Small underwater vehicles for inspection, survey and research need a brushless thruster motor that turns a propeller directly in the sea. Their builders buy through dealers, who fit the customer's propeller and must be able to change the thrust bearing with hand tools. The water often carries silt. An existing sensorless controller drives the motor, and the plug is mated inside the vehicle's dry hull.

The maker is a precision turning and small-motor shop. It has no needle winder, so coils are laid by hand, and its tooling budget covers only moulds without slides. It plans 3,000 motors a year. Dealers should be able to sell the motor at about €350.

| Need | Target or limit |
|---|---|
| Supply | 14.8 to 48 V |
| Speed | 140 rpm/V; 6,720 rpm unloaded at 48 V |
| Torque | 2.0 N m at 30 A lasting; 3.4 N m at 50 A peak |
| Rated input | 1,500 W at 48 V, in water |
| Propeller thrust carried | 195 N, either way |
| Depth | 100 m, salt water; live parts IP58 |
| Outside diameter | 55 mm at most |
| Length without leads | 105 mm at most |
| Mass with leads | 1.0 kg at most |
| Thrust bearing life | 1,000 h at full thrust and top speed |
| Vehicle bracket | Four M4 screws on a 30 mm circle; the plate may be cut for leads |
| Propeller | 18 mm register, 7 mm deep; two M3 screws on a 35.5 mm circle |
| Leads | Three, 12 AWG, at least 1.0 m, on an MR60 three-pole plug |
| Factory cost | €120 at most |

## Design

## What the sea and the propeller ask

At 100 m the water presses with 1025 × 9.81 × 100 = 1.0 MPa. The propeller adds 195 N along the shaft, either way, and up to 3.4 N m. A speed constant of 140 rpm/V means 60/(2π × 140) = 0.068 N m/A, so 30 A gives 2.0 N m and 50 A gives 3.4 N m. That reaches both targets without a gear, before saturation and drag leave the propeller slightly less.

## Keep the water out, or let it in

| Layout | At the brief's limits | Verdict |
|---|---|---|
| Dry housing, shaft seal | An 8 mm shaft at 6,720 rpm rubs at 2.8 m/s against 1.0 MPa; a face seal adds cost and a wearing part | Loses |
| Dry motor, magnetic coupling | A second set of magnets and a pressure can take length and money | Loses |
| Flooded, inner rotor | In 55 mm, with a 2 mm shell and the same teeth and yoke, the gap radius is about 13 mm | Loses torque |
| Flooded, outer rotor | In the same 55 mm the gap radius is about 23 mm | Chosen |

Without a pressure housing, there is no air space for the depth to crush. A 50 mm body gives 0.068 N m/A by calculation, so the motor stays below the 55 mm limit.

The propeller screws to the rotor's cap. Motor torque runs from the magnets through dogs on the cap to the propeller, and the shaft carries only thrust and side load.

## Torque from a 40 mm core

There are 12 slots and 14 poles. Magnets 1.75 mm thick face the core across 1.2 mm: 0.4 mm of epoxy on the teeth, 0.4 mm of water and 0.4 mm of epoxy on the magnets. I estimate 0.77 T under a magnet, or 0.63 T averaged over the gaps between magnets.

With four coils of seven turns a phase and two phases conducting, the constant is 2 × 28 × 2 × 0.63 T × 0.050 m × 0.0206 m × 0.93 = 0.068 N m/A. Six turns would give about 163 rpm/V and eight about 123, so seven it is.

The 1.1 mm wire lies in one layer on each tooth. A phase takes about 3.3 m and has 60 mΩ, so 30 A through two phases loses 2 × 0.06 × 30² = 108 W cold. That is 32 A/mm², which needs water cooling, still to be proved by a heat run.

The core's reaction passes through a 2 mm key. At peak it carries 3.4/0.0085 = 400 N, or 28 MPa on its flank in the core, without help from the bond.

## One bearing for thrust, one for side load

If each bearing took one direction, the end play would depend on shoulders more than 60 mm apart and need shims. Instead a 608 in the base takes both directions, and a 6802 in the cap slides on the post.

- Rearward thrust: cap, shaft shoulder, inner ring, outer ring, retaining ring.
- Forward thrust: cap, press fit and set screw, shaft, circlip, washer, inner ring, outer ring, base shoulder. With at least 0.016 mm of interference, the press fit bears at about 70 MPa on 250 mm² and holds 0.1 × 70 × 250 = 1,750 N. The circlip's groove wall has 4.9 mm², so it sees 195/4.9 = 40 MPa.

Steel races would rust and need grease, so both bearings are zirconia. Standard sizes keep their price down. With C = 2.4 kN and an equivalent load of about 1.3 × 195 = 253 N, life is (2400/253)³ × 10⁶/(60 × 6720) ≈ 2,100 h.

The shaft's 10 mm body stands between the 608 and the cap and sets the running gap between base and tube: 0.5 ± 0.21 mm with the 608 against its shoulder. Its drilled rear end vents and drains the post's bore, which the sealed bearings would otherwise close off.

## Silt, resin and the way out for the leads

Inside the running gap, the potting's foot leaves a 0.4 mm throat to the tube. By nominal sizes, a grain that passes it also passes the 0.4 mm water gap. But ±0.05 mm on both skins can narrow that gap to 0.35 mm, so the foot must grow from 45.2 to 45.4 mm, which isn't in the model yet. Both resin skins are cast thick and turned true, because cast surfaces would not hold that gap.

Leads could leave sideways, but the base's straight rim is only 7.3 mm high and a 6.8 mm gland would leave 0.25 mm either side. They leave through the rear face, where each has a 4 mm gland and then 8 mm in resin. The price is a slot in the bracket.

Each lead ends in a solder-soaked lug, which stops water creeping between strands. Three lugs and the star link sit in a carrier 1.5 mm above the base's metal, all under resin. Nothing electric rotates, and the rotor's position needs no sensor cable.

## Materials and processes at 3,000 a year

Titanium would resist the sea better than anodised aluminium, but turning two large pieces from it does not suit a €120 motor.

| Piece | Material | Process and what it asks |
|---|---|---|
| Base with post | 6061-T6 | Turned from both ends, drilled, milled, anodised; blind threads |
| Laminations, 143 | M270-35A | Progressive die; 429,000 a year pay for it |
| Windings, 3 | Copper | Laid by hand; the wire must pass the slot mouth |
| Solder lugs, 3 | Copper | Stamped and tumbled |
| Star link | Copper | Laser-cut; 3,000 a year do not need a die |
| Carrier, spacer | PBT-GF30 | Moulded in two plates, no undercuts |
| Grommets, 3 | CR rubber | Press-moulded; parting line off the seal |
| Rotor cap with hub | 6061-T6 | Turned, dogs milled, tapped, anodised |
| Rotor tube | 430 stainless | Turned and electrocoated; bare under the bonds |
| Shaft | 316 stainless | Turned, milled, journals ground |
| Insulation, potting, lining | Epoxy | Powder fused on; two skins cast and turned |

Magnets, bearings, key, set screw, washer, rings, leads and plug are bought.

## Building it, and changing a bearing

1. Bake the stack, insulate it and wind three phases.
2. Put carrier, link and lugs with leads on the base; draw grommets up the leads.
3. Fit key and core, solder six tails, test, pot and turn.
4. Press tube to cap, bond magnets between dogs and spacer, cast and bore the lining.
5. Fit front bearing, shaft and set screw; balance.
6. Fit the 608 and retaining ring, guide the rotor on in a jig, then add washer, circlip and plug.

To reach the 608, a dealer takes the motor off its bracket, removes circlip and washer, draws the rotor forward and takes out the retaining ring. No resin is cut, but the magnets pull sideways, so the rotor goes back on in a guide jig.

## Check against the brief

| Target | Verdict |
|---|---|
| 14.8 to 48 V, 140 rpm/V | Not shown yet: an estimated 0.77 T gives 140 rpm/V, and so 140 × 48 = 6,720 rpm; speed constant to be measured, and the magnets' thickness corrected if it is off |
| 2.0 and 3.4 N m | Missed slightly at the propeller: 30 and 50 A give 2.0 and 3.4 N m by calculation, but water drag and some saturation take a part, so the propeller gets a little less; with 140 rpm/V fixed, only more current can make it up, by an amount to be measured in water |
| 1,500 W | To be tested in water: it takes 31 A at 48 V, 4 % above the lasting 30 A of motor and plug; each pin conducts two-thirds of the time, so the plug is heated by only 31.25 × √(2/3) = 25.5 A, but the windings must pass a heat run at 31.25 A, or at any higher lasting current that the buyer allows |
| 195 N either way | Met: 40 MPa at the circlip groove, where 316 yields at about 200 MPa, and 0.2 of the bearing's static rating |
| 100 m, IP58 | To be tested: there is no pressure housing to fail, but the resin bonds need a soak test |
| Diameter | Met: 50 of 55 mm |
| Length | Met: 92 mm, about 95 mm over the grommets, of 105 mm |
| Mass | Met: 0.84 kg; even with 0.15 kg of leads added on top, 0.99 of 1.0 kg |
| Bearing life | To be tested: 2,100 h by calculation, which leaves out side load, silt and the poor lubrication that water gives |
| Bracket and propeller | Bracket met, with four M4 on 30 mm; its lead slot must also open the centre bore, or the plate covers the shaft's vent, and only about 1 mm of plate remains between the outer grommets and the screws beside them. The propeller's two M3 on 35.5 mm and 7 mm depth match, but the 18 mm register has only the general ±0.2 mm and must get a fit to the propeller's bore |
| Leads and plug | Met: 1.2 m for at least 1.0 m, 12 AWG, MR60 |
| Bearing change | To be tested: pliers, puller and drift, plus a guide jig that the maker supplies to each dealer |
| Factory cost | Not costed; standard bearings, aluminium, stamped sheets and no shaft seal serve it, but parts, labour and the lamination die must be priced before release, against €120 and the €350 dealer price |

These weak spots stay open. The motor must not run loaded in air, and it has no temperature sensor. Jammed on deck it could burn a hand or catch fire: at the controller's 65 A, two phases take 2 × 0.06 × 65² = 507 W, which warms their 56 g of copper by 507/(0.056 × 385) = 24 K a second from cold, and by 36 K a second at 155 °C. So the controller is set to cut off a motor that has stood still under current for 1 s, and to keep it off until reset. A controller that can't do this must not drive the motor, and before release the cut-off must be proved in air at the highest current that the controller gives. Grains below 0.4 mm do get in, so a run in silty water must show how long skins and seals last. A scratch through the tube's coating exposes 430 stainless, which pits in salt water; unless the buyer confirms that owners can touch it up, the tube needs a tougher coat. Hand winding costs labour on every motor.

To the buyer: may the motor draw a little more than 30 and 50 A, and at 48 V perhaps more than 1,500 W, so that the propeller gets its full torque? The model still has the limits of 30 and 50 A.

design.py (build123d, millimetres) builds the pieces and their assembly, and ends with product, the parts list, where each made piece names the folder of its shop programs. Its other words: bodies: what moves as one, the first standing still; joins: how the copies of a body hold; joints: a tree, each at 0 in the pose drawn; flexible: thin and springy; cables: drawn only; order: each copy with the way it comes from, and how far; show: about six seconds of the product at work; stands: false if it is held, hung or bolted down; mounted: what a wall, door or bench holds; part_of: the larger machine; in_place: wound, tied or threaded where it sits; yearly: how many are made in a year; spec: the ratings, loads, sizes and flows of such a product; drives: what moves each axis; tools: tool points with their payload; tolerances: datums, sizes and fits that matter, by piece.

FILE: design.py
"""Flooded outer-rotor thruster motor, frame 5085: 12 slots, 14 poles, 140 rpm/V, 48 V, 30 A.

Stations (..._AT) are measured along the shaft from the base's mounting face. The leads leave through that face.
"""

import functools
import math

from build123d import *


# Outside
BODY_D = 50
BASE_L = 10.5
RUNNING_GAP = 0.5
TUBE_L = 62
CAP_L = 12
END_CHAMFER_L, END_FACE_D = 3, 44.5
HUB_D, HUB_L, HUB_EDGE = 18, 7, 0.5
SEAM_EDGE = 0.2
SHAFT_D = 8
PROP_CIRCLE, PROP_THREAD, PROP_PITCH, PROP_SINK_D = 35.5, 3, 0.5, 3.6
PROP_TURN = -72.5  # from the set screw to the first propeller hole
SET_THREAD, SET_PITCH, SET_SINK_D, SET_ABOVE_FACE = 4, 0.7, 4.5, 3
ROTOR_TURN = 239
TUBE_AT = BASE_L + RUNNING_GAP
CAP_AT = TUBE_AT + TUBE_L
FACE_AT = CAP_AT + CAP_L
NOSE_AT = FACE_AT + HUB_L

# Edges and blind threads
LEAD_IN, SMALL_LEAD_IN, ROOT_R = 0.5, 0.3, 0.4
THREAD_DEPTH, PILOT_DEPTH, DRILL_POINT, CARBIDE_POINT = 6, 8.2, 118, 140

# Bearings: zirconia rings and balls in a PEEK cage, which need no grease and don't corrode; PTFE seals keep the silt out.
# The rear one is held on both rings and takes the thrust either way: 195 N is 0.2 of its C0 of 1.0 kN, and with C = 2.4 kN
# it lasts 2,000 h at full thrust and top speed. The front one sits in the cap, slides on the post and takes side load only.
REAR_BEARING_D, REAR_BEARING_L, REAR_RING_D = 22, 7, 12.5  # 608 2RS: outside, width, the inner ring's outside
FRONT_BORE, FRONT_BEARING_D, FRONT_BEARING_L, FRONT_RING_D = 15, 24, 5, 17.9  # 6802 2RS
BEARING_EDGE, BEARING_PLAY, BEARING_PRESS = 0.3, 0.1, 0.01
REAR_BEARING_AT, FRONT_BEARING_AT = 4, 74
REAR_SEAT_D, FRONT_SEAT_D = REAR_BEARING_D - BEARING_PRESS, FRONT_BEARING_D - BEARING_PRESS
REAR_SHOULDER_AT = REAR_BEARING_AT + REAR_BEARING_L
FRONT_SHOULDER_AT = FRONT_BEARING_AT + FRONT_BEARING_L

# Retaining rings at the rear bearing
RING_GROOVE_D, RING_GROOVE_W, RING_T = 23, 1.1, 1  # DIN 472 for 22 mm
RING_BACK, RING_LUG, RING_EYE_D, RING_GAP = 2.5, 4.2, 2, 3
GROOVE_D, GROOVE_W, CIRCLIP_T = 7.6, 0.9, 0.8  # DIN 471 for 8 mm
CIRCLIP_BACK, CIRCLIP_LUG, CIRCLIP_EYE_D = 1.5, 3.2, 1.2
WASHER_D, WASHER_T, WASHER_BORE = 12, 1.5, 8.1  # it sets the turning clip clear of the standing one
END_PLAY = 0.05  # 0.02 to 0.3 over all tolerances, with no shims
RING_GROOVE_AT = REAR_BEARING_AT - RING_GROOVE_W
WASHER_AT = REAR_BEARING_AT - WASHER_T
GROOVE_AT = WASHER_AT - CIRCLIP_T - END_PLAY

# Core
SLOTS, SHEETS, SHEET = 12, 143, 0.35  # stacked to height, a sheet more or less
CORE_D, CORE_BORE, CORE_AT = 40, 17, 19
TOOTH_W, SLOT_FLOOR, SHOE_UNDERSIDE, SLOT_MOUTH = 3.2, 10.6, 18.9, 2
SLOT_R, SHOE_R = 0.4, 0.2
CORE_KEYWAY_W, CORE_KEYWAY_TO = 2.1, 9.4
SLOT_COAT, END_COAT = 0.15, 0.2
POTTED_D, POTTED_TO = 40.8, 73  # turned to +-0.05: 0.15 of powder and 0.25 of resin lie on the tooth tips
FOOT_D, FOOT_TO = 45.2, 14.5  # it covers the joints, and lets in no grain that the water gap wouldn't pass
CORE_L = SHEETS * SHEET
SLOT_PITCH = 360 / SLOTS

# Leads: 12 AWG in a polyurethane jacket, which epoxy bonds to. Each passes a squeezed grommet, then lies 8 mm in resin.
LEAD_D, LEAD_CIRCLE, LEAD_STEP, LEADS_TURN = 4.4, 36, 25, 105
PASSAGE_D, GLAND_D, GLAND_DEPTH, GLAND_SINK_D = 6.3, 6.8, 4, 7.2
GROMMET_D, GROMMET_BORE, GROMMET_L = 7, 4, 3.2  # lead and gland squeeze its wall by 20 %, and it grows to fill the gland
GROMMET_NOSE_D, GROMMET_NOSE_L, GROMMET_DRAFT = 6.4, 3, 3  # it keeps the lead off the gland's edge
PLUG_W, PLUG_T, PLUG_L, PLUG_KEY = 21, 8, 18, 2.5  # MR60
PLUG_POCKET_L, PLUG_WALL, PLUG_PITCH, PLUG_PIN_D = 8, 0.9, 6.5, 3.5

# Base and post
MOUNT_CIRCLE, MOUNT_HOLES, MOUNT_TURN = 30, 4, LEADS_TURN - 45
MOUNT_THREAD, MOUNT_PITCH, MOUNT_SINK_D = 4, 0.7, 4.6
BOSS_D, BOSS_L, SHOULDER_D = 25, 2.5, 20
BASE_BORE, RELIEF_D, RELIEF_L = 11.5, 18, 0.5
CORE_SEAT_D, UNDERCUT_D, UNDERCUT_L = CORE_BORE - 0.03, 16.4, 1.5  # 0.03 to 0.12 of play for the bond
JOURNAL_D = FRONT_BORE - 0.04  # anodising takes up half of this play
KEY_W, KEY_L, KEY_AT, KEYWAY_DEPTH = 2, 20, 32, 1.2  # DIN 6885 A
BOSS_END_AT = BASE_L + BOSS_L
JOURNAL_AT, POST_END_AT = POTTED_TO + SMALL_LEAD_IN, FRONT_SHOULDER_AT
KEYWAY_FLOOR = CORE_SEAT_D / 2 - KEYWAY_DEPTH

WINDING, KEY_TOOTH = "AabBCcaABbcC", 2  # small letters are wound the other way round
WIRE_D, ENAMEL = 1.1, 0.02  # class H magnet wire, drawn without its enamel
TURNS, TURN_PITCH, FIRST_TURN, COIL_W = 7, 1.18, 11.1, 4.7  # to the wire's centre
WIRE_BEND_R, JUMPER_DROP, CROSSOVER_R = 1.7, 1.3, 14.6
TAIL_KNEES_AT = (15, 14.3)
PHASES = {  # teeth in the order of winding, the crossover's way round and station, the lead's place in the row
    "U": ((1, 0, 6, 7), -1, 12.1, -1),
    "V": ((2, 3, 8, 9), 1, 14.9, 0),
    "W": ((4, 5, 11, 10), 1, 13.5, 1),
}

# Joints: the star link and three lugs lie in pockets of the carrier, 1.5 above the base's face and 2 inside the potting's rim
LINK_T, STAR_W, SOLDER_HOLE_D = 0.8, 3.2, 1.2
LUG_D, LUG_TIP_D, LUG_HOLE_D, MIDDLE_LUG_SLANT = 5.2, 3, 2.6, 50  # takes 12 AWG
CARRIER_D, HOOP_BORE, CARRIER_FLOOR, POCKET_PLAY = 43.2, 40.4, 1, 0.1
LUG_TRAY_R, LUG_TRAY_W, LUG_TRAY_ARC, STAR_TRAY_W, TRAY_ROOT_R = 17, 8.6, 70, 5.2, 0.8
PAD_D, PAD_H, PADS = 1.2, 0.5, 6  # resin runs under the carrier and bonds to the whole face of the base
PEG_L, PEG_WALL, PEG_SLIT = 1.5, 0.8, 3
CARRIER_AT = BASE_L + PAD_H
LINKS_AT = CARRIER_AT + CARRIER_FLOOR

# Rotor
TUBE_BORE, SPIGOT_L, SPIGOT_PRESS = 46, 4, 0.05
DOG_D, DOG_L, DOG_W = 45.6, 3, 1.5  # the cap's dogs reach between the magnets and take their torque
RECESS_D, WELL_D, WELL_L, SHAFT_PRESS = 42.6, 21, 1, 0.03
POLES, MAGNET_L, MAGNET_T, MAGNET_ARC, BOND_LINE = 14, 50, 1.8, 21, 0.05
LINING_BORE, LINING_LAP = 41.6, 0.5  # bored to +-0.05: 0.4 over the magnets, and it laps over the spacer
SPACER_D, SPACER_L = 45.7, 3
FINGER_L, FINGER_W, FINGER_TIP_W = 3, 1.5, 1.2
GATE_FLAT = 0.6  # keeps the gate's scar off the tube
SHAFT_BODY_D, SHAFT_AT, FLAT_L, FLAT_DEPTH, SET_SCREW_L = 10, 0.5, 5, 0.5, 5
FLUSH_D, FLUSH_DEPTH, CROSS_HOLE_D, CROSS_HOLE_AT = 3, 15, 2.5, 14  # they vent, drain and rinse the post's bore
RECESS_DEPTH, SEAT_DEPTH = FRONT_BEARING_AT - CAP_AT, FRONT_SHOULDER_AT - CAP_AT
WELL_DEPTH = SEAT_DEPTH + WELL_L
MAGNET_AT = CAP_AT - SPIGOT_L - MAGNET_L
MAGNET_BORE = TUBE_BORE - 2 * MAGNET_T
LINING_AT = MAGNET_AT - SPACER_L - LINING_LAP
POLE_PITCH = 360 / POLES
SHAFT_L = NOSE_AT - SHAFT_AT
SHAFT_BODY_TO = CAP_AT + WELL_DEPTH
SET_SCREW_AT = FACE_AT + SET_ABOVE_FACE

STANDING = (Align.CENTER, Align.CENTER, Align.MIN)
HANGING = (Align.CENTER, Align.CENTER, Align.MAX)


def rim(part, d, z):
    """The round edges of that diameter about the axis at that height."""
    circles = part.edges().filter_by(GeomType.CIRCLE)
    return [e for e in circles if abs(2 * e.radius - d) < 1e-4 and (e.arc_center - Vector(0, 0, z)).length < 1e-4]


def polar(r, degrees, z=0):
    return Vector(r, 0, z).rotate(Axis.Z, degrees)


def point_length(d, angle=DRILL_POINT):
    return d / 2 / math.tan(math.radians(angle / 2))


def blind_thread(d, pitch, sink_d):
    """What a countersunk, blind tapped hole takes away below z = 0."""
    core = d - pitch
    with BuildPart(mode=Mode.PRIVATE) as hole:
        with BuildSketch(Plane.XZ):
            Polygon((0, 0), (0, -PILOT_DEPTH - point_length(core)), (core / 2, -PILOT_DEPTH), (core / 2, -THREAD_DEPTH),
                    (d / 2, -THREAD_DEPTH), (d / 2, (d - sink_d) / 2), (sink_d / 2, 0), align=None)
        revolve(axis=Axis.Z)
    return hole.part


# ---------------------------------------------------------------- stator

def lead_turn(place):
    return LEADS_TURN + place * LEAD_STEP


def lead_spots(z=0):
    """Where the leads of U, V and W run through the base."""
    return [polar(LEAD_CIRCLE / 2, lead_turn(place), z) for *_, place in PHASES.values()]


def key_plane():
    """The floor of the keyway."""
    return Plane((0, KEYWAY_FLOOR, KEY_AT), x_dir=(0, 0, 1), z_dir=(0, 1, 0))


def make_base():
    with BuildPart() as base:
        with BuildSketch(Plane.XZ):
            Polygon((0, 0), (END_FACE_D / 2, 0), (BODY_D / 2, END_CHAMFER_L),  # the rear chamfer repeats the cap's
                    (BODY_D / 2, BASE_L), (BOSS_D / 2, BASE_L), (BOSS_D / 2, BOSS_END_AT),
                    (SHOULDER_D / 2, BOSS_END_AT), (SHOULDER_D / 2, CORE_AT),
                    (UNDERCUT_D / 2, CORE_AT), (UNDERCUT_D / 2, CORE_AT + UNDERCUT_L), (CORE_SEAT_D / 2, CORE_AT + UNDERCUT_L),
                    (CORE_SEAT_D / 2, JOURNAL_AT), (JOURNAL_D / 2, JOURNAL_AT), (JOURNAL_D / 2, POST_END_AT), (0, POST_END_AT), align=None)
        revolve(axis=Axis.Z)
        # Rear bearing's seat and its ring's groove; the relief keeps the shoulder off the seal and the inner ring
        Hole(BASE_BORE / 2)
        Cylinder(REAR_SEAT_D / 2, REAR_SHOULDER_AT, align=STANDING, mode=Mode.SUBTRACT)
        Cylinder(RELIEF_D / 2, REAR_SHOULDER_AT + RELIEF_L, align=STANDING, mode=Mode.SUBTRACT)
        with Locations((0, 0, RING_GROOVE_AT)):
            Cylinder(RING_GROOVE_D / 2, RING_GROOVE_W, align=STANDING, mode=Mode.SUBTRACT)
        chamfer(rim(base, REAR_SEAT_D, 0) + rim(base, JOURNAL_D, POST_END_AT), LEAD_IN)
        chamfer(rim(base, BASE_BORE, POST_END_AT) + rim(base, CORE_SEAT_D, JOURNAL_AT), SMALL_LEAD_IN)
        chamfer(rim(base, BODY_D, BASE_L), SEAM_EDGE)
        fillet(rim(base, BOSS_D, BASE_L) + rim(base, SHOULDER_D, BOSS_END_AT) + rim(base, JOURNAL_D, JOURNAL_AT), ROOT_R)
        # Threads for the vehicle's bracket
        with PolarLocations(MOUNT_CIRCLE / 2, MOUNT_HOLES, MOUNT_TURN), Locations(Rot(180, 0, 0)):
            add(blind_thread(MOUNT_THREAD, MOUNT_PITCH, MOUNT_SINK_D), mode=Mode.SUBTRACT)
        # A passage and a gland for each lead
        with Locations(*lead_spots()), Locations(Rot(180, 0, 0)):
            Hole(PASSAGE_D / 2, BASE_L)
            CounterSinkHole(GLAND_D / 2, GLAND_SINK_D / 2, GLAND_DEPTH, 90)
        # The keyway takes the core's torque
        with BuildSketch(key_plane()):
            SlotOverall(KEY_L, KEY_W)
        extrude(amount=KEY_W, mode=Mode.SUBTRACT)
    return base.part


def make_key():
    with BuildPart() as key:
        with BuildSketch():
            SlotOverall(KEY_L, KEY_W)
        extrude(amount=KEY_W)
    return key.part


def slot_corners(coat=0):
    """(x, y, radius) round a slot that opens along +X, inside a coat of that thickness."""
    half = math.radians(SLOT_PITCH / 2)
    floor, flank, shoe, mouth = SLOT_FLOOR + coat, TOOTH_W / 2 + coat, SHOE_UNDERSIDE - coat, SLOT_MOUTH / 2 - coat
    upper = [
        (floor, floor * math.tan(half) - flank / math.cos(half), SLOT_R - coat),
        (shoe * math.cos(half) + flank * math.sin(half), shoe * math.sin(half) - flank * math.cos(half), SLOT_R - coat),
        (shoe / math.cos(half) - mouth * math.tan(half), mouth, SHOE_R + coat),
        (POTTED_D / 2, mouth, 0),
    ]
    return [(x, -y, r) for x, y, r in upper] + upper[::-1]


def core_section(coat=0):
    """The toothed disc, with one tooth along +Y."""
    with BuildSketch(mode=Mode.PRIVATE) as slot:
        Polygon(*[corner[:2] for corner in slot_corners(coat)], align=None)
        for x, y, radius in slot_corners(coat):
            if radius:
                fillet(slot.vertices().sort_by_distance((x, y, 0))[0], radius)
    with BuildSketch(mode=Mode.PRIVATE) as section:
        Circle(CORE_D / 2 + coat)
        with PolarLocations(0, SLOTS, SLOT_PITCH / 2):
            add(slot.sketch, mode=Mode.SUBTRACT)
    return section.sketch


def make_lamination():
    with BuildPart() as lamination:
        with BuildSketch():
            add(core_section())
            Circle(CORE_BORE / 2, mode=Mode.SUBTRACT)
            RectangleRounded(CORE_KEYWAY_W, CORE_KEYWAY_TO, SHOE_R, align=(Align.CENTER, Align.MIN), mode=Mode.SUBTRACT)
        extrude(amount=SHEET)
    return lamination.part


def make_core_insulation():
    """Epoxy powder fused into the slots, over the tooth tips and on both ends of the stack; only the seat is masked."""
    with BuildPart() as insulation:
        with BuildSketch(Plane.XY.offset(-END_COAT)):
            add(core_section(SLOT_COAT))
            Circle(SHOULDER_D / 2, mode=Mode.SUBTRACT)
        extrude(amount=CORE_L + 2 * END_COAT)
        with BuildSketch():
            add(core_section())
        extrude(amount=CORE_L, mode=Mode.SUBTRACT)
    return insulation.part


def coil_legs(tooth, inward):
    """Where the wire runs through the two slots beside a tooth, in the order of winding: forward, back, forward..."""
    side = -1 if WINDING[tooth].isupper() else 1
    layers = [FIRST_TURN + turn * TURN_PITCH for turn in range(TURNS)]
    azimuth = 90 + (tooth - KEY_TOOTH) * SLOT_PITCH
    return [Vector(out, s * COIL_W / 2).rotate(Axis.Z, azimuth) for out in layers[::-1 if inward else 1] for s in (side, -side)]


def star_points():
    """Where the three phases end."""
    return [coil_legs(teeth[-1], inward=False)[-1] for teeth, *_ in PHASES.values()]


def azimuth_of(point):
    return math.degrees(math.atan2(point.Y, point.X)) % 360


def at(point, z):
    return Vector(point.X, point.Y, z)


def start_leg(phase):
    return coil_legs(PHASES[phase][0][0], inward=True)[0]


def lug_length():
    """From a lead to its winding's tail; the outer two tails come straight down."""
    return (start_leg("U") - lead_spots()[0]).length


def lug_seats():
    """Each lug's lead hole, with X toward its tail hole; the middle lug points inward, past its neighbour."""
    u, v, w = lead_spots()
    ways = start_leg("U") - u, polar(1, LEADS_TURN - 90 - MIDDLE_LUG_SLANT), start_leg("W") - w
    return [Location(spot, azimuth_of(way)) for spot, way in zip((u, v, w), ways)]


@functools.cache
def winding_path(phase):
    """One unbroken wire: from its lug round two neighbouring teeth, across to the two opposite, and to the star link."""
    teeth, way, level, place = PHASES[phase]
    rear, front = CORE_AT - END_COAT, CORE_AT + CORE_L + END_COAT
    pairs = [coil_legs(first, inward=True) + coil_legs(second, inward=False) for first, second in (teeth[:2], teeth[2:])]
    start, leave, arrive = pairs[0][0], pairs[0][-1], pairs[1][0]
    with BuildLine(mode=Mode.PRIVATE) as path:
        if place:
            Line(at(start, LINKS_AT), at(start, rear))
        else:
            hole = (lug_seats()[1] * Pos(lug_length(), 0)).position
            FilletPolyline(at(hole, LINKS_AT), at(hole, TAIL_KNEES_AT[1]), at(start, TAIL_KNEES_AT[0]), at(start, rear), radius=WIRE_BEND_R)
        for legs in pairs:
            for leg in legs:
                Line(at(leg, rear), at(leg, front))
            for n, (a, b) in enumerate(zip(legs, legs[1:])):
                z, bulge = (rear, -1) if n % 2 else (front, 1)
                if n == 2 * TURNS - 1:  # the jumper to the next tooth dips under its end turns
                    z -= JUMPER_DROP
                    Line(at(a, rear), at(a, z))
                    Line(at(b, z), at(b, rear))
                ThreePointArc(at(a, z), at((a + b) / 2, z + bulge * (b - a).length / 2), at(b, z))
        # The crossover runs round the post, inside the other phases' tails
        slant = way * math.degrees(math.acos(CROSSOVER_R / leave.length))
        on, off = azimuth_of(leave) + slant, azimuth_of(arrive) - slant
        middle = on + way * (way * (off - on) % 360) / 2
        FilletPolyline(at(leave, rear), at(leave, level), polar(CROSSOVER_R, on, level), radius=WIRE_BEND_R)
        ThreePointArc(*[polar(CROSSOVER_R, a, level) for a in (on, middle, off)])
        FilletPolyline(polar(CROSSOVER_R, off, level), at(arrive, level), at(arrive, rear), radius=WIRE_BEND_R)
        Line(at(pairs[1][-1], rear), at(pairs[1][-1], LINKS_AT))
    return Wire(path.edges())


@functools.cache
def make_winding(phase):
    path = winding_path(phase)
    with BuildPart() as winding:
        with BuildSketch(Plane(path @ 0, z_dir=path % 0)):
            Circle(WIRE_D / 2)
        sweep(path=path)
    return winding.part


def make_winding_u():
    return make_winding("U")


def make_winding_v():
    return make_winding("V")


def make_winding_w():
    return make_winding("W")


def star_outline(width=STAR_W):
    with BuildSketch(mode=Mode.PRIVATE) as outline:
        with BuildLine(mode=Mode.PRIVATE) as middle:
            ThreePointArc(*star_points())
        SlotArc(middle.edge(), width)
    return outline.sketch


def make_star_link():
    with BuildPart() as link:
        with BuildSketch():
            add(star_outline())
            with Locations(*star_points()):
                Circle(SOLDER_HOLE_D / 2, mode=Mode.SUBTRACT)
        extrude(amount=LINK_T)
    return link.part


def lug_outline(play=0):
    """Two round ends and their common tangents."""
    slant = math.degrees(math.acos((LUG_D - LUG_TIP_D) / 2 / lug_length()))
    head, tip, far = LUG_D / 2 + play, LUG_TIP_D / 2 + play, Vector(lug_length(), 0)
    with BuildSketch(mode=Mode.PRIVATE) as outline:
        with BuildLine():
            ThreePointArc(polar(head, slant), polar(head, 180), polar(head, -slant))
            ThreePointArc(far + polar(tip, -slant), far + polar(tip, 0), far + polar(tip, slant))
            for side in (slant, -slant):
                Line(polar(head, side), far + polar(tip, side))
        make_face()
    return outline.sketch


def make_lug():
    """The lead's end is cut flush with it and soaked with solder, which stops water that creeps between the strands."""
    with BuildPart() as lug:
        with BuildSketch():
            add(lug_outline())
            Circle(LUG_HOLE_D / 2, mode=Mode.SUBTRACT)
            with Locations((lug_length(), 0)):
                Circle(SOLDER_HOLE_D / 2, mode=Mode.SUBTRACT)
        extrude(amount=LINK_T)
    return lug.part


@functools.cache
def make_carrier():
    """A hoop with a tray for the lugs and one for the star link; z = 0 is its underside."""
    bore = LEAD_D + 2 * POCKET_PLAY
    with BuildPart() as carrier:
        with BuildSketch() as plan:
            Circle(CARRIER_D / 2)
            Circle(HOOP_BORE / 2, mode=Mode.SUBTRACT)
            with BuildLine(mode=Mode.PRIVATE) as middle:
                CenterArc((0, 0), LUG_TRAY_R, LEADS_TURN - LUG_TRAY_ARC / 2, LUG_TRAY_ARC)
            SlotArc(middle.edge(), LUG_TRAY_W)
            add(star_outline(STAR_TRAY_W))
            hoop_ends = [v for v in plan.vertices() if abs(2 * Vector(v).length - HOOP_BORE) < 1e-4]
            fillet([v for v in hoop_ends if abs(v.Y) > 1e-4], TRAY_ROOT_R)
        extrude(amount=CARRIER_FLOOR + LINK_T)
        with BuildSketch(Plane.XY.offset(CARRIER_FLOOR)):
            add(star_outline(STAR_W + 2 * POCKET_PLAY))
            with Locations(*lug_seats()):
                add(lug_outline(POCKET_PLAY))
        extrude(amount=LINK_T, mode=Mode.SUBTRACT)
        with BuildSketch(), PolarLocations((CARRIER_D + HOOP_BORE) / 4, PADS, LEADS_TURN - LEAD_STEP / 2):
            Circle(PAD_D / 2)
        extrude(amount=-PAD_H)
        # A slit peg round each lead locates it in the base, and lets the resin into the passage
        with BuildSketch(), PolarLocations(LEAD_CIRCLE / 2, len(PHASES), lead_turn(-1), len(PHASES) * LEAD_STEP):
            Circle(bore / 2 + PEG_WALL)
            Circle(bore / 2, mode=Mode.SUBTRACT)
            Rectangle(PASSAGE_D, PEG_SLIT, align=(Align.MIN, Align.CENTER), mode=Mode.SUBTRACT)
        extrude(amount=-PEG_L)
        with Locations(*lead_spots()):
            Cylinder(bore / 2, CARRIER_FLOOR, align=STANDING, mode=Mode.SUBTRACT)
    return carrier.part


def make_grommet():
    """z = 0 lies on the gland's floor, where the water's pressure holds it."""
    with BuildPart() as grommet:
        Cylinder(GROMMET_D / 2, GROMMET_L, align=STANDING)
        with BuildSketch(Plane.XY.offset(GROMMET_L)):
            Circle(GROMMET_NOSE_D / 2)
        extrude(amount=GROMMET_NOSE_L, taper=GROMMET_DRAFT)
        Hole(GROMMET_BORE / 2)
        chamfer(rim(grommet, GROMMET_D, 0), SEAM_EDGE)
    return grommet.part


def make_potting():
    """Epoxy, cast under vacuum in a sleeve that seals on the base's face, then turned true to the bearings; the grommets dam it."""
    with BuildPart() as potting:
        with BuildSketch(Plane.XZ) as section:
            Polygon((BOSS_D / 2, BASE_L), (FOOT_D / 2, BASE_L), (FOOT_D / 2, FOOT_TO), (POTTED_D / 2, FOOT_TO),
                    (POTTED_D / 2, POTTED_TO), (CORE_SEAT_D / 2, POTTED_TO),
                    (CORE_SEAT_D / 2, CORE_AT + CORE_L), (SHOULDER_D / 2, CORE_AT + CORE_L),
                    (SHOULDER_D / 2, BOSS_END_AT), (BOSS_D / 2, BOSS_END_AT), align=None)
            for corner in ((BOSS_D / 2, BASE_L), (SHOULDER_D / 2, BOSS_END_AT), (POTTED_D / 2, POTTED_TO), (POTTED_D / 2, FOOT_TO)):
                fillet(section.vertices().sort_by_distance(corner)[0], ROOT_R)
        revolve(axis=Axis.Z)
        with Locations(*lead_spots(GLAND_DEPTH)):
            Cylinder(PASSAGE_D / 2, BASE_L - GLAND_DEPTH, align=STANDING)
            Cylinder(LEAD_D / 2, LINKS_AT - GLAND_DEPTH, align=STANDING, mode=Mode.SUBTRACT)
        # Room for what it embeds
        with BuildSketch(Plane.XY.offset(CORE_AT - END_COAT)):
            add(core_section(SLOT_COAT))
            Circle(SHOULDER_D / 2, mode=Mode.SUBTRACT)
        extrude(amount=CORE_L + 2 * END_COAT, mode=Mode.SUBTRACT)
        with Locations((0, 0, CARRIER_AT)):
            add(make_carrier(), mode=Mode.SUBTRACT)
        with BuildSketch(Plane.XY.offset(LINKS_AT)):
            add(star_outline())
            with Locations(*lug_seats()):
                add(lug_outline())
        extrude(amount=LINK_T, mode=Mode.SUBTRACT)
        add([make_winding(phase) for phase in PHASES], mode=Mode.SUBTRACT)
    return potting.part


def make_plug():
    """MR60: three 3.5 mm bullets in a shroud that two cut corners key."""
    with BuildPart() as plug:
        with BuildSketch() as shroud:
            Rectangle(PLUG_W, PLUG_T)
            chamfer(shroud.vertices().group_by(Axis.X)[-1], PLUG_KEY)
        extrude(amount=PLUG_L)
        with BuildSketch(Plane.XY.offset(PLUG_L)):
            add(shroud.sketch)
            offset(amount=-PLUG_WALL)
            with GridLocations(PLUG_PITCH, 0, len(PHASES), 1):
                Circle(PLUG_PIN_D / 2, mode=Mode.SUBTRACT)
        extrude(amount=-PLUG_POCKET_L, mode=Mode.SUBTRACT)
    return plug.part


# ---------------------------------------------------------------- rotor

def make_rotor_tube():
    with BuildPart() as tube:
        Cylinder(BODY_D / 2, TUBE_L, align=STANDING)
        Hole(TUBE_BORE / 2)
        chamfer(rim(tube, BODY_D, 0) + rim(tube, BODY_D, TUBE_L), SEAM_EDGE)
        chamfer(rim(tube, TUBE_BORE, 0) + rim(tube, TUBE_BORE, TUBE_L), LEAD_IN)
    return tube.part


@functools.cache
def make_rotor_cap():
    """z = 0 is the shoulder that the tube is pressed against; the well clears the post's end, and the shaft's shoulder stops on its floor."""
    spigot_d, bore, nose = TUBE_BORE + SPIGOT_PRESS, SHAFT_D - SHAFT_PRESS, CAP_L + HUB_L
    with BuildPart() as cap:
        with BuildSketch(Plane.XZ):
            Polygon((0, WELL_DEPTH), (WELL_D / 2, WELL_DEPTH), (WELL_D / 2, SEAT_DEPTH), (FRONT_SEAT_D / 2, SEAT_DEPTH), (FRONT_SEAT_D / 2, RECESS_DEPTH),
                    (RECESS_D / 2, RECESS_DEPTH), (RECESS_D / 2, -SPIGOT_L - DOG_L), (DOG_D / 2, -SPIGOT_L - DOG_L),
                    (DOG_D / 2, -SPIGOT_L), (spigot_d / 2, LEAD_IN - SPIGOT_L),
                    (spigot_d / 2, 0), (BODY_D / 2, 0), (BODY_D / 2, CAP_L - END_CHAMFER_L), (END_FACE_D / 2, CAP_L),
                    (HUB_D / 2, CAP_L), (HUB_D / 2, nose), (0, nose), align=None)
        revolve(axis=Axis.Z)
        Hole(bore / 2)
        chamfer(rim(cap, HUB_D, nose), HUB_EDGE)
        chamfer(rim(cap, bore, WELL_DEPTH), LEAD_IN)
        chamfer(rim(cap, DOG_D, -SPIGOT_L - DOG_L), SMALL_LEAD_IN)
        chamfer(rim(cap, bore, nose) + rim(cap, FRONT_SEAT_D, RECESS_DEPTH), SMALL_LEAD_IN)
        chamfer(rim(cap, BODY_D, 0), SEAM_EDGE)
        fillet(rim(cap, HUB_D, CAP_L) + rim(cap, spigot_d, 0) + rim(cap, RECESS_D, RECESS_DEPTH) + rim(cap, WELL_D, WELL_DEPTH), ROOT_R)
        # A gap for each magnet's end leaves the dogs
        with BuildSketch(Plane.XY.offset(-SPIGOT_L)):
            Circle(BODY_D / 2)
            with PolarLocations(RECESS_D / 2, POLES, POLE_PITCH / 2):
                Rectangle(BODY_D - RECESS_D, DOG_W, mode=Mode.SUBTRACT)
        extrude(amount=-DOG_L, mode=Mode.SUBTRACT)
        # Threads for the propeller
        with Locations((0, 0, CAP_L)), PolarLocations(PROP_CIRCLE / 2, 2, PROP_TURN):
            add(blind_thread(PROP_THREAD, PROP_PITCH, PROP_SINK_D), mode=Mode.SUBTRACT)
        # Thread for the set screw
        with Locations(Plane((HUB_D / 2, 0, CAP_L + SET_ABOVE_FACE), z_dir=(1, 0, 0))):
            CounterSinkHole(SET_THREAD / 2, SET_SINK_D / 2, HUB_D / 2, DRILL_POINT)
    return cap.part


def make_shaft():
    """Its body stands between the rear bearing and the cap, and so sets the running gap; z = 0 is the rear end."""
    rear, front = REAR_SHOULDER_AT - SHAFT_AT, SHAFT_BODY_TO - SHAFT_AT
    with BuildPart() as shaft:
        Cylinder(SHAFT_D / 2, SHAFT_L, align=STANDING)
        with Locations((0, 0, rear)):
            Cylinder(SHAFT_BODY_D / 2, front - rear, align=STANDING)
        chamfer(rim(shaft, SHAFT_D, 0) + rim(shaft, SHAFT_D, SHAFT_L), SMALL_LEAD_IN)
        fillet(rim(shaft, SHAFT_D, front), ROOT_R)
        # The circlip's groove, and the same as a relief at the bearing's shoulder
        with BuildSketch(Plane.XY.offset(GROOVE_AT - SHAFT_AT), Plane.XY.offset(rear - GROOVE_W)):
            Circle(SHAFT_D)
            Circle(GROOVE_D / 2, mode=Mode.SUBTRACT)
        extrude(amount=GROOVE_W, mode=Mode.SUBTRACT)
        # Flushing way; the press jig's pin clocks the flat to the set screw by the cross hole
        Cylinder(FLUSH_D / 2, FLUSH_DEPTH, align=STANDING, mode=Mode.SUBTRACT)
        with Locations((0, 0, FLUSH_DEPTH)):
            Cone(FLUSH_D / 2, 0, point_length(FLUSH_D, CARBIDE_POINT), align=STANDING, mode=Mode.SUBTRACT)
        with Locations(Plane.YZ * Pos(0, CROSS_HOLE_AT - SHAFT_AT)):
            Hole(CROSS_HOLE_D / 2)
        with Locations((SHAFT_D / 2 - FLAT_DEPTH, 0, SET_SCREW_AT - SHAFT_AT)):
            Box(SHAFT_D, SHAFT_D, FLAT_L, align=(Align.MIN, Align.CENTER, Align.CENTER), mode=Mode.SUBTRACT)
    return shaft.part


def magnet_section(outside_d):
    with BuildSketch(mode=Mode.PRIVATE) as section:
        Polygon((0, 0), polar(BODY_D, -MAGNET_ARC / 2), polar(BODY_D, MAGNET_ARC / 2), align=None)
        Circle(outside_d / 2, mode=Mode.INTERSECT)
        Circle(MAGNET_BORE / 2, mode=Mode.SUBTRACT)
    return section.sketch


def make_magnet():
    with BuildPart() as magnet:
        with BuildSketch():
            add(magnet_section(TUBE_BORE - 2 * BOND_LINE))
        extrude(amount=MAGNET_L)
    return magnet.part


def finger_outline():
    """One of the spacer's fingers, seen from the axis; it tapers to find its way between two magnets."""
    return (-FINGER_W / 2, 0), (FINGER_W / 2, 0), (FINGER_TIP_W / 2, FINGER_L), (-FINGER_TIP_W / 2, FINGER_L)


@functools.cache
def make_magnet_spacer():
    """z = 0 lies against the magnets' ends."""
    with BuildPart(mode=Mode.PRIVATE) as finger:
        with BuildSketch(Plane.YZ):
            Polygon(*finger_outline(), align=None)
        extrude(amount=BODY_D / 2)
    with BuildPart() as spacer:
        Cylinder(BODY_D / 2, SPACER_L, align=HANGING)
        with PolarLocations(0, POLES, POLE_PITCH / 2):
            add(finger.part)
        Cylinder(SPACER_D / 2, 2 * (SPACER_L + FINGER_L), mode=Mode.INTERSECT)
        Hole(MAGNET_BORE / 2)
        split(bisect_by=Plane.YZ.offset(SPACER_D / 2 - GATE_FLAT), keep=Keep.BOTTOM)
    return spacer.part


def make_rotor_lining():
    """Epoxy, cast under vacuum round a mandrel that stands in the cap, then bored true: one skin from the cap's floor to past the spacer."""
    with BuildPart() as lining:
        with BuildSketch(Plane.XY.offset(LINING_AT - MAGNET_AT)):
            Circle(TUBE_BORE / 2)
            Circle(LINING_BORE / 2, mode=Mode.SUBTRACT)
        extrude(amount=FRONT_BEARING_AT - LINING_AT)
        # Room for what it embeds
        with BuildSketch(), PolarLocations(0, POLES):
            add(magnet_section(BODY_D))
        extrude(amount=MAGNET_L, mode=Mode.SUBTRACT)
        add(make_magnet_spacer(), mode=Mode.SUBTRACT)
        with Locations((0, 0, CAP_AT - MAGNET_AT)):
            add(make_rotor_cap(), mode=Mode.SUBTRACT)
    return lining.part


# ---------------------------------------------------------------- standard parts

def make_ring(bore, outside, width):
    with BuildPart() as ring:
        Cylinder(outside / 2, width, align=STANDING)
        Hole(bore / 2)
    return ring.part


def make_outer_ring(inner_ring_d, outside, width):
    """A bearing's outer ring, with its balls and seals."""
    with BuildPart() as ring:
        Cylinder(outside / 2, width, align=STANDING)
        Hole((inner_ring_d + BEARING_PLAY) / 2)
        chamfer(rim(ring, outside, 0) + rim(ring, outside, width), BEARING_EDGE)
    return ring.part


def make_set_screw():
    """ISO 4026 M4 x 5, with a 2 mm socket."""
    with BuildPart() as screw:
        Cylinder(SET_THREAD / 2, SET_SCREW_L, align=HANGING)
        chamfer(rim(screw, SET_THREAD, -SET_SCREW_L), LEAD_IN)
        chamfer(rim(screw, SET_THREAD, 0), SMALL_LEAD_IN)
        with BuildSketch():
            RegularPolygon(SET_THREAD / 4, 6, major_radius=False)
        extrude(amount=-SET_THREAD / 2, mode=Mode.SUBTRACT)
    return screw.part


def make_circlip():
    """DIN 471, 8 x 0.8, as it sits in its groove."""
    lug_r = CIRCLIP_LUG / 2
    with BuildPart() as circlip:
        with BuildSketch():
            with Locations((-CIRCLIP_BACK / 4, 0)):
                Circle(GROOVE_D / 2 + CIRCLIP_BACK * 3 / 4)
            with Locations(*[(GROOVE_D / 2 + lug_r - SMALL_LEAD_IN, side * lug_r) for side in (-1, 1)]):
                RectangleRounded(CIRCLIP_LUG, CIRCLIP_LUG, CIRCLIP_EYE_D)
                Circle(CIRCLIP_EYE_D / 2, mode=Mode.SUBTRACT)
            Circle(GROOVE_D / 2, mode=Mode.SUBTRACT)
            Rectangle(2 * SHAFT_D, CIRCLIP_T, align=(Align.MIN, Align.CENTER), mode=Mode.SUBTRACT)
        extrude(amount=CIRCLIP_T)
    return circlip.part


def make_retaining_ring():
    """DIN 472, 22 x 1, as it sits in its groove."""
    lug_r = RING_LUG / 2
    lug_turn = math.degrees(math.asin((lug_r + RING_GAP / 2) / (RING_GROOVE_D / 2 - lug_r)))
    with BuildPart() as ring:
        with BuildSketch():
            Circle(RING_GROOVE_D / 2)
            with Locations((RING_BACK / 4, 0)):
                Circle(RING_GROOVE_D / 2 - RING_BACK * 3 / 4, mode=Mode.SUBTRACT)
            with Locations(*[polar(RING_GROOVE_D / 2 - lug_r - SEAM_EDGE, side * lug_turn) for side in (-1, 1)]):
                Circle(lug_r - SEAM_EDGE)
                Circle(RING_EYE_D / 2, mode=Mode.SUBTRACT)
            Rectangle(RING_GROOVE_D, RING_GAP, align=(Align.MIN, Align.CENTER), mode=Mode.SUBTRACT)
        extrude(amount=RING_T)
    return ring.part


# ---------------------------------------------------------------- the motor as it lies, shaft along +X

AXIS_Z = BODY_D / 2
LYING = Location((0, 0, AXIS_Z), (0, 90, 0))
STATOR = LYING * Rot(0, 0, 90 - LEADS_TURN)  # the leads are on the +Y side
ROTOR = LYING * Rot(0, 0, ROTOR_TURN)

# The leads bend toward +Y and lie in a flat hank on the floor behind the motor, one above the other
STRAIGHT_L, LEAD_BEND_R = 8, 18
HANK_Y, HANK_START_R, HANK_PITCH, HANK_TURNS = 75, 18.5, 4.6, 5.5  # 1.2 m of lead in all
FREE_END_L = 28
HANK_CENTRE = Vector(HANK_START_R - STRAIGHT_L - LEAD_BEND_R, HANK_Y)
PLUG_ACROSS, PLUG_WAY = polar(1, 180 - 360 * HANK_TURNS), polar(1, 90 - 360 * HANK_TURNS)
PLUG_SPOT = HANK_CENTRE + PLUG_ACROSS * (HANK_START_R + HANK_PITCH * HANK_TURNS) + PLUG_WAY * FREE_END_L + Vector(0, 0, PLUG_T / 2)


def lead_route(place):
    """Points and directions of one lead, from its lug to the plug."""
    lug, straight = [(STATOR * Pos(polar(LEAD_CIRCLE / 2, lead_turn(place), z))).position for z in (LINKS_AT, -STRAIGHT_L)]
    on_floor = LEAD_D / 2 + (1 + place) * HANK_PITCH
    route = [(list(lug), [-1, 0, 0]), (list(straight), [-1, 0, 0]), (list(straight + Vector(-LEAD_BEND_R, LEAD_BEND_R)), [0, 1, 0])]
    for step in range(round(8 * HANK_TURNS) + 1):
        turn = step / 8
        z = on_floor + len(PHASES) * HANK_PITCH * max(0, 1 - 2 * turn)  # in over the top, and down in half a turn
        spot = HANK_CENTRE + polar(HANK_START_R + HANK_PITCH * turn, 180 - 360 * turn, z)
        route.append((list(spot), list(polar(1, 90 - 360 * turn))))
    route.append((list(PLUG_SPOT - PLUG_ACROSS * place * PLUG_PITCH), list(PLUG_WAY)))
    return [["stator", spot, way] for spot, way in route]

if __name__ == "__main__":
    lamination, magnet, lug, grommet = make_lamination(), make_magnet(), make_lug(), make_grommet()
    poles = [ROTOR * Pos(0, 0, MAGNET_AT) * Rot(0, 0, n * POLE_PITCH) for n in range(POLES)]
    screw_seat = Plane((SHAFT_D / 2 - FLAT_DEPTH + SET_SCREW_L, 0, SET_SCREW_AT), z_dir=(1, 0, 0)).location
    plug_seat = Plane(PLUG_SPOT, x_dir=PLUG_ACROSS, z_dir=PLUG_WAY).location
    assembly = Compound(children=[
        STATOR * make_base(),  # Base-1
        STATOR * key_plane().location * make_key(),  # Core key-1
        *[STATOR * Pos(0, 0, CORE_AT + n * SHEET) * lamination for n in range(SHEETS)],  # Stator lamination
        STATOR * Pos(0, 0, CORE_AT) * make_core_insulation(),  # Core insulation-1
        STATOR * make_winding_u(),  # Winding U-1
        STATOR * make_winding_v(),  # Winding V-1
        STATOR * make_winding_w(),  # Winding W-1
        STATOR * Pos(0, 0, CARRIER_AT) * make_carrier(),  # Terminal carrier-1
        STATOR * Pos(0, 0, LINKS_AT) * make_star_link(),  # Star link-1
        *[STATOR * Pos(0, 0, LINKS_AT) * seat * lug for seat in lug_seats()],  # Solder lug
        *[STATOR * Pos(spot) * Rot(180, 0, 0) * grommet for spot in lead_spots(GLAND_DEPTH)],  # Lead grommet
        STATOR * make_potting(),  # Stator potting-1
        plug_seat * make_plug(),  # Phase plug-1
        STATOR * Pos(0, 0, REAR_BEARING_AT) * make_outer_ring(REAR_RING_D, REAR_BEARING_D, REAR_BEARING_L),  # Rear bearing outer ring-1
        ROTOR * Pos(0, 0, REAR_BEARING_AT) * make_ring(SHAFT_D, REAR_RING_D, REAR_BEARING_L),  # Rear bearing inner ring-1
        STATOR * Pos(0, 0, REAR_BEARING_AT - RING_T) * make_retaining_ring(),  # Retaining ring-1
        ROTOR * Pos(0, 0, FRONT_BEARING_AT) * make_outer_ring(FRONT_RING_D, FRONT_BEARING_D, FRONT_BEARING_L),  # Front bearing outer ring-1
        STATOR * Pos(0, 0, FRONT_BEARING_AT) * make_ring(FRONT_BORE, FRONT_RING_D, FRONT_BEARING_L),  # Front bearing inner ring-1
        ROTOR * Pos(0, 0, CAP_AT) * make_rotor_cap(),  # Rotor cap-1
        ROTOR * Pos(0, 0, TUBE_AT) * make_rotor_tube(),  # Rotor tube-1
        *[pole * magnet for pole in poles[0::2]],  # North magnet
        *[pole * magnet for pole in poles[1::2]],  # South magnet
        ROTOR * Pos(0, 0, MAGNET_AT) * make_magnet_spacer(),  # Magnet spacer-1
        ROTOR * Pos(0, 0, MAGNET_AT) * make_rotor_lining(),  # Rotor lining-1
        ROTOR * Pos(0, 0, SHAFT_AT) * make_shaft(),  # Shaft-1
        ROTOR * screw_seat * make_set_screw(),  # Set screw, thread lock-1
        ROTOR * Pos(0, 0, WASHER_AT) * make_ring(WASHER_BORE, WASHER_D, WASHER_T),  # Thrust washer-1
        ROTOR * Pos(0, 0, WASHER_AT - CIRCLIP_T) * make_circlip(),  # Circlip-1
    ])


def copies(piece, count):
    return [f"{piece}-{n + 1}" for n in range(count)]


STACK = copies("Stator lamination", SHEETS)
WINDINGS = [f"Winding {phase}-1" for phase in PHASES]
LUGS, GROMMETS = copies("Solder lug", len(PHASES)), copies("Lead grommet", len(PHASES))
MAGNETS = copies("North magnet", POLES // 2) + copies("South magnet", POLES // 2)
REAR_BEARING = ["Rear bearing outer ring-1", "Rear bearing inner ring-1"]
FRONT_BEARING = ["Front bearing outer ring-1", "Front bearing inner ring-1"]
SET_SCREW = "Set screw, thread lock-1"
FROM_FRONT, FROM_REAR = [1, 0, 0], [-1, 0, 0]
FROM_KEY, FROM_SET_SCREW = list(Plane(STATOR).y_dir), list(Plane(ROTOR).x_dir)
THRUST_KG, THRUST_N = 19.9, 195
RATED_NM, PEAK_NM = 2.0, 3.4  # at 30 and 50 A, before drag and the little that saturation takes
TOP_RPM = 6720  # unloaded at 48 V
MAGNET = f"NdFeB N45SH arc magnet R{TUBE_BORE / 2 - BOND_LINE:g}/R{MAGNET_BORE / 2:g} +-0.05 x {MAGNET_ARC} deg x {MAGNET_L}, epoxy over nickel"
CERAMIC = {"material": "zirconia ceramic", "finish": "white ceramic"}

product = {
    "name": "Underwater brushless thruster motor 5085, 140 rpm/V",
    "yearly": 3000,
    "part_of": "underwater thruster",
    "stands": False,
    "mounted": ["Base-1"],
    "pieces": {
        "Base": {"folder": "base", "material": "aluminium 6061-T6", "finish": "black anodised"},
        "Stator lamination": {"folder": "lamination", "material": "electrical steel M270-35A", "finish": "steel"},  # varnished strip, wholly potted
        **{f"Winding {phase}": {"folder": f"winding_{phase.lower()}", "material": "copper", "finish": "enamelled copper", "flexible": True} for phase in PHASES},
        "Star link": {"folder": "star_link", "material": "copper", "finish": "copper"},
        "Solder lug": {"folder": "solder_lug", "material": "copper", "finish": "copper"},
        "Terminal carrier": {"folder": "terminal_carrier", "material": "PBT-GF30", "finish": "black plastic"},
        "Lead grommet": {"folder": "grommet", "material": "rubber CR", "finish": "black rubber"},
        "Rotor cap": {"folder": "rotor_cap", "material": "aluminium 6061-T6", "finish": "black anodised"},
        "Rotor tube": {"folder": "rotor_tube", "material": "stainless steel 430", "finish": "black paint"},  # ferritic, so it carries the flux
        "Magnet spacer": {"folder": "magnet_spacer", "material": "PBT-GF30", "finish": "black plastic"},
        "Shaft": {"folder": "shaft", "material": "stainless steel 316", "finish": "stainless steel"},
        # The three resins are bought in bulk and applied by the maker, who casts and turns the two skins; each is drawn as finished
        "Core insulation": {"bought": "epoxy resin, insulating powder, class F", "material": "epoxy resin", "finish": "#2f7d4f plastic", "grams": 4.8},
        "Stator potting": {"bought": "heat-conducting epoxy potting resin, class F", "material": "epoxy resin", "finish": "#303030 plastic", "grams": 41},
        "Rotor lining": {"bought": "epoxy casting resin, class F", "material": "epoxy resin", "finish": "#303030 plastic", "grams": 7},
        "North magnet": {"bought": f"{MAGNET}, north inside", "material": "NdFeB", "finish": "black paint", "grams": 5.3},
        "South magnet": {"bought": f"{MAGNET}, south inside", "material": "NdFeB", "finish": "black paint", "grams": 5.3},
        **{f"Rear bearing {ring} ring": {"bought": "BEARING 608", **CERAMIC} for ring in ("outer", "inner")},
        **{f"Front bearing {ring} ring": {"bought": "BEARING 6802", **CERAMIC} for ring in ("outer", "inner")},
        "Core key": {"bought": "parallel key DIN 6885 A 2x2x20, A4", "material": "stainless steel 316", "finish": "stainless steel"},
        "Set screw, thread lock": {"bought": "ISO4026 M4x5", "material": "stainless steel 316", "finish": "blackened steel"},
        "Thrust washer": {"bought": "shim washer 8x12x1.5, A4", "material": "stainless steel 316", "finish": "stainless steel"},
        "Retaining ring": {"bought": "circlip DIN 472 22x1, stainless", "material": "stainless spring steel 301", "finish": "stainless steel", "flexible": True},
        "Circlip": {"bought": "circlip DIN 471 8x0.8, stainless", "material": "stainless spring steel 301", "finish": "stainless steel", "flexible": True},
        "Phase plug": {"bought": "MR60 keyed three-pole bullet plug, 30 A, 60 A peak", "material": "PA6", "finish": "yellow plastic", "grams": 6},
    },
    "bodies": {
        "stator": ["Base-1"],
        "rotor": ["Rotor cap-1", "Rotor tube-1", *MAGNETS, "Magnet spacer-1", "Rotor lining-1", "Shaft-1", SET_SCREW,
                  "Thrust washer-1", "Circlip-1", "Rear bearing inner ring-1", "Front bearing outer ring-1"],
    },
    "joins": [
        ["Core key-1", "Base-1", "glue"],
        *[[sheet, below, "glue"] for sheet, below in zip(STACK[1:], STACK)],  # bonding varnish, baked
        *[[sheet, "Base-1", "glue"] for sheet in STACK[math.ceil(UNDERCUT_L / SHEET):]],  # retaining compound
        ["Core insulation-1", STACK[0], "glue"],  # it is fused to every sheet
        *[[winding, "Star link-1", "solder"] for winding in WINDINGS],
        *[[winding, lug, "solder"] for winding, lug in zip(WINDINGS, LUGS)],
        *[[grommet, "Base-1", "press"] for grommet in GROMMETS],
        *[["Stator potting-1", copy, "glue"] for copy in ("Base-1", "Core insulation-1", *WINDINGS, *LUGS, "Star link-1", "Terminal carrier-1", *GROMMETS)],
        ["Rear bearing outer ring-1", "Base-1", "press"],  # a transition fit, sealed with a retaining compound that lets go cold
        ["Front bearing outer ring-1", "Rotor cap-1", "press"],  # the same
        ["Rear bearing inner ring-1", "Shaft-1", "press"],  # an h6 push fit, so that the rotor can be drawn off
        ["Retaining ring-1", "Base-1", "snap"],  # closed with pliers
        ["Shaft-1", "Rotor cap-1", "press"],  # to its shoulder, wet with retaining compound
        ["Rotor tube-1", "Rotor cap-1", "press"],  # fitted wet: retaining compound keeps the sea off the bare seat, and the lining shuts it from inside
        *[[magnet, "Rotor tube-1", "glue"] for magnet in MAGNETS],
        *[["Rotor lining-1", copy, "glue"] for copy in ("Rotor tube-1", "Rotor cap-1", "Magnet spacer-1")],
        ["Circlip-1", "Shaft-1", "snap"],  # opened with pliers
    ],
    "joints": [{"name": "spin", "type": "hinge", "on": "stator", "moves": "rotor", "at": [CORE_AT + CORE_L / 2, 0, AXIS_Z], "axis": [1, 0, 0]}],
    "drives": [{"joint": "spin", "by": ["Winding U-1", "Rotor tube-1"], "rated": RATED_NM, "peak": PEAK_NM, "speed": TOP_RPM * 6, "brake": False}],
    "tools": [{"on": "Rotor cap-1", "at": [FACE_AT, 0, AXIS_Z], "payload_kg": THRUST_KG}],  # thrust along the shaft, not a weight
    # One rail: the vehicle's battery, 14.8 to 48 V, through its fuse, stop contactor and sensorless 65 A controller; 30 A, 50 A at peak.
    # Phase plug -> lead U, V or W (12 AWG) -> solder lug -> winding -> star link -> the other two phases. No brake, encoder or sensor.
    "cables": [{"d": LEAD_D, "finish": "black rubber", "through": lead_route(place)} for *_, place in PHASES.values()],
    "order": [
        {"group": "wound core", "steps": [
            {"put": [STACK[0]]},
            *[{"put": [sheet], "from": FROM_FRONT, "travel": 5} for sheet in STACK[1:]],
            {"put": ["Core insulation-1"], "in_place": "poured"},  # sprayed on the hot stack as powder
            *[{"put": [winding], "in_place": "wound"} for winding in WINDINGS],
        ]},
        {"group": "rotor", "steps": [
            {"put": ["Rotor cap-1"]},
            {"put": ["Rotor tube-1"], "from": FROM_REAR, "travel": 80},
            {"put": MAGNETS, "from": FROM_REAR, "travel": 75},
            {"put": ["Magnet spacer-1"], "from": FROM_REAR, "travel": 30},
            {"put": ["Rotor lining-1"], "in_place": "poured"},
            {"put": FRONT_BEARING, "from": FROM_REAR, "travel": 80},
            {"put": ["Shaft-1"], "from": FROM_REAR, "travel": 90},
            {"put": [SET_SCREW], "from": FROM_SET_SCREW, "travel": 25},
        ]},
        {"put": ["Base-1"]},
        {"put": ["Terminal carrier-1"], "from": FROM_FRONT, "travel": 80},
        {"put": [*LUGS, "Star link-1"], "from": FROM_FRONT, "travel": 80},  # each lug comes with its lead soldered in, and draws it through the base
        {"put": GROMMETS, "from": FROM_REAR, "travel": 15},  # drawn up the leads from their free ends
        {"put": ["Core key-1"], "from": FROM_KEY, "travel": 25},
        {"put": ["@wound core"], "from": FROM_FRONT, "travel": 80},  # its six stripped tails drop into lugs and link, and are soldered from the side
        {"put": ["Stator potting-1"], "in_place": "poured"},
        {"put": REAR_BEARING, "from": FROM_REAR, "travel": 20},
        {"put": ["Retaining ring-1"], "from": FROM_REAR, "travel": 10},
        {"put": ["@rotor"], "from": FROM_FRONT, "travel": 85},
        {"put": ["Thrust washer-1"], "from": FROM_REAR, "travel": 10},
        {"put": ["Circlip-1"], "from": FROM_REAR, "travel": 10},
        {"put": ["Phase plug-1"], "from": [0, 0, 1], "travel": 60},  # soldered to the leads; it is mated in the vehicle's dry hull
    ],
    "show": [
        {"move": {"spin": 360}, "seconds": 1.5},
        {"move": {"spin": 1800}, "seconds": 2, "steady": True},
        {"move": {"spin": 0}, "seconds": 2.5},
    ],
    # Running gap: 0.5 +-0.21 from the five places below that set it, and the end play only opens it. Shaft end: 0.5 +-0.13 inside the base.
    "tolerances": {
        "Base": {"general": "ISO 2768-mK", "datums": [[0, -MOUNT_CIRCLE / 2, 0], [REAR_SEAT_D / 2, 0, REAR_SHOULDER_AT - 1]], "features": [
            {"at": [0, 0, REAR_SHOULDER_AT - 1], "d": REAR_SEAT_D, "size": "JS6", "position": 0.02, "ra": 0.8},
            {"at": [0, 0, KEY_AT + KEY_L], "d": CORE_SEAT_D, "size": "h7", "position": 0.03, "ra": 1.6},
            {"at": [0, 0, POST_END_AT - 2], "d": JOURNAL_D, "size": "h6", "position": 0.02, "ra": 0.8},
            {"at": [0, 0, RING_GROOVE_AT + RING_GROOVE_W / 2], "d": RING_GROOVE_D, "size": "H11"},
            *[{"at": [GLAND_D / 2 + spot.X, spot.Y, spot.Z], "size": "H11"} for spot in lead_spots(GLAND_DEPTH / 2)],
            {"at": [(REAR_SEAT_D + RELIEF_D) / 4, 0, REAR_SHOULDER_AT], "place": 0.03},
            {"at": [(REAR_SEAT_D + RING_GROOVE_D) / 4, 0, RING_GROOVE_AT], "place": 0.05},
            {"at": [(BODY_D + TUBE_BORE) / 4, 0, BASE_L], "place": 0.05}]},
        "Rotor cap": {"general": "ISO 2768-mK", "datums": [[0, (BODY_D + TUBE_BORE) / 4, 0], [0, (TUBE_BORE + SPIGOT_PRESS) / 2, -SPIGOT_L / 2]], "features": [
            {"at": [0, 0, -SPIGOT_L / 2], "d": TUBE_BORE + SPIGOT_PRESS, "size": "js6", "ra": 0.8},
            {"at": [0, 0, SEAT_DEPTH - 1], "d": FRONT_SEAT_D, "size": "JS6", "position": 0.02, "ra": 0.8},
            {"at": [0, 0, CAP_L], "d": SHAFT_D - SHAFT_PRESS, "size": "JS6", "position": 0.02, "ra": 0.8},
            {"at": [(FRONT_SEAT_D + WELL_D) / 4, 0, SEAT_DEPTH], "place": 0.05},
            {"at": [(WELL_D + SHAFT_D) / 4, 0, WELL_DEPTH], "place": 0.03}]},
        "Rotor tube": {"general": "ISO 2768-mK", "datums": [[0, (BODY_D + TUBE_BORE) / 4, TUBE_L], [0, TUBE_BORE / 2, TUBE_L - SPIGOT_L / 2]], "features": [
            {"at": [0, 0, TUBE_L - SPIGOT_L / 2], "d": TUBE_BORE, "size": "JS6", "ra": 0.8},
            {"at": [0, (BODY_D + TUBE_BORE) / 4, 0], "place": 0.05}]},
        "Shaft": {"general": "ISO 2768-mK", "datums": [[0, SHAFT_BODY_D / 2 - SEAM_EDGE, REAR_SHOULDER_AT - SHAFT_AT], [0, SHAFT_D / 2, REAR_BEARING_AT]], "features": [
            *[{"at": [0, SHAFT_D / 2, z - SHAFT_AT], "size": "h6", "position": 0.02, "ra": 0.4} for z in (REAR_BEARING_AT + 1, FACE_AT)],
            {"at": [0, GROOVE_D / 2, GROOVE_AT + GROOVE_W / 2 - SHAFT_AT], "size": "h10"},
            {"at": [0, (GROOVE_D + SHAFT_D) / 4, GROOVE_AT - SHAFT_AT], "place": 0.03},
            {"at": [0, SHAFT_BODY_D / 2 - SEAM_EDGE, SHAFT_BODY_TO - SHAFT_AT], "place": 0.05},
            {"at": [0, (FLUSH_D + SHAFT_D) / 4, 0], "place": 0.1}]},
        "Stator lamination": {"features": [{"at": [0, 0, SHEET / 2], "d": CORE_BORE, "size": [0, 0.07]}]},
    },
    "spec": {  # the motor is flooded: depth and IP number hold for its potted live parts
        "grams": 840, "volts": 48, "watts": 1500, "rpm": TOP_RPM, "depth_m": 100, "ip": 58, "use": "underwater, salt water, wet",
        "mates": [["Base-1", f"PCD {MOUNT_CIRCLE}"]],
        "loads": [{"on": "Rotor cap-1", "newtons": THRUST_N, "way": way, "at": [FACE_AT, 0, AXIS_Z]} for way in (FROM_FRONT, FROM_REAR)]
        + [{"joint": "spin", "newton_metres": PEAK_NM}],
    },
}
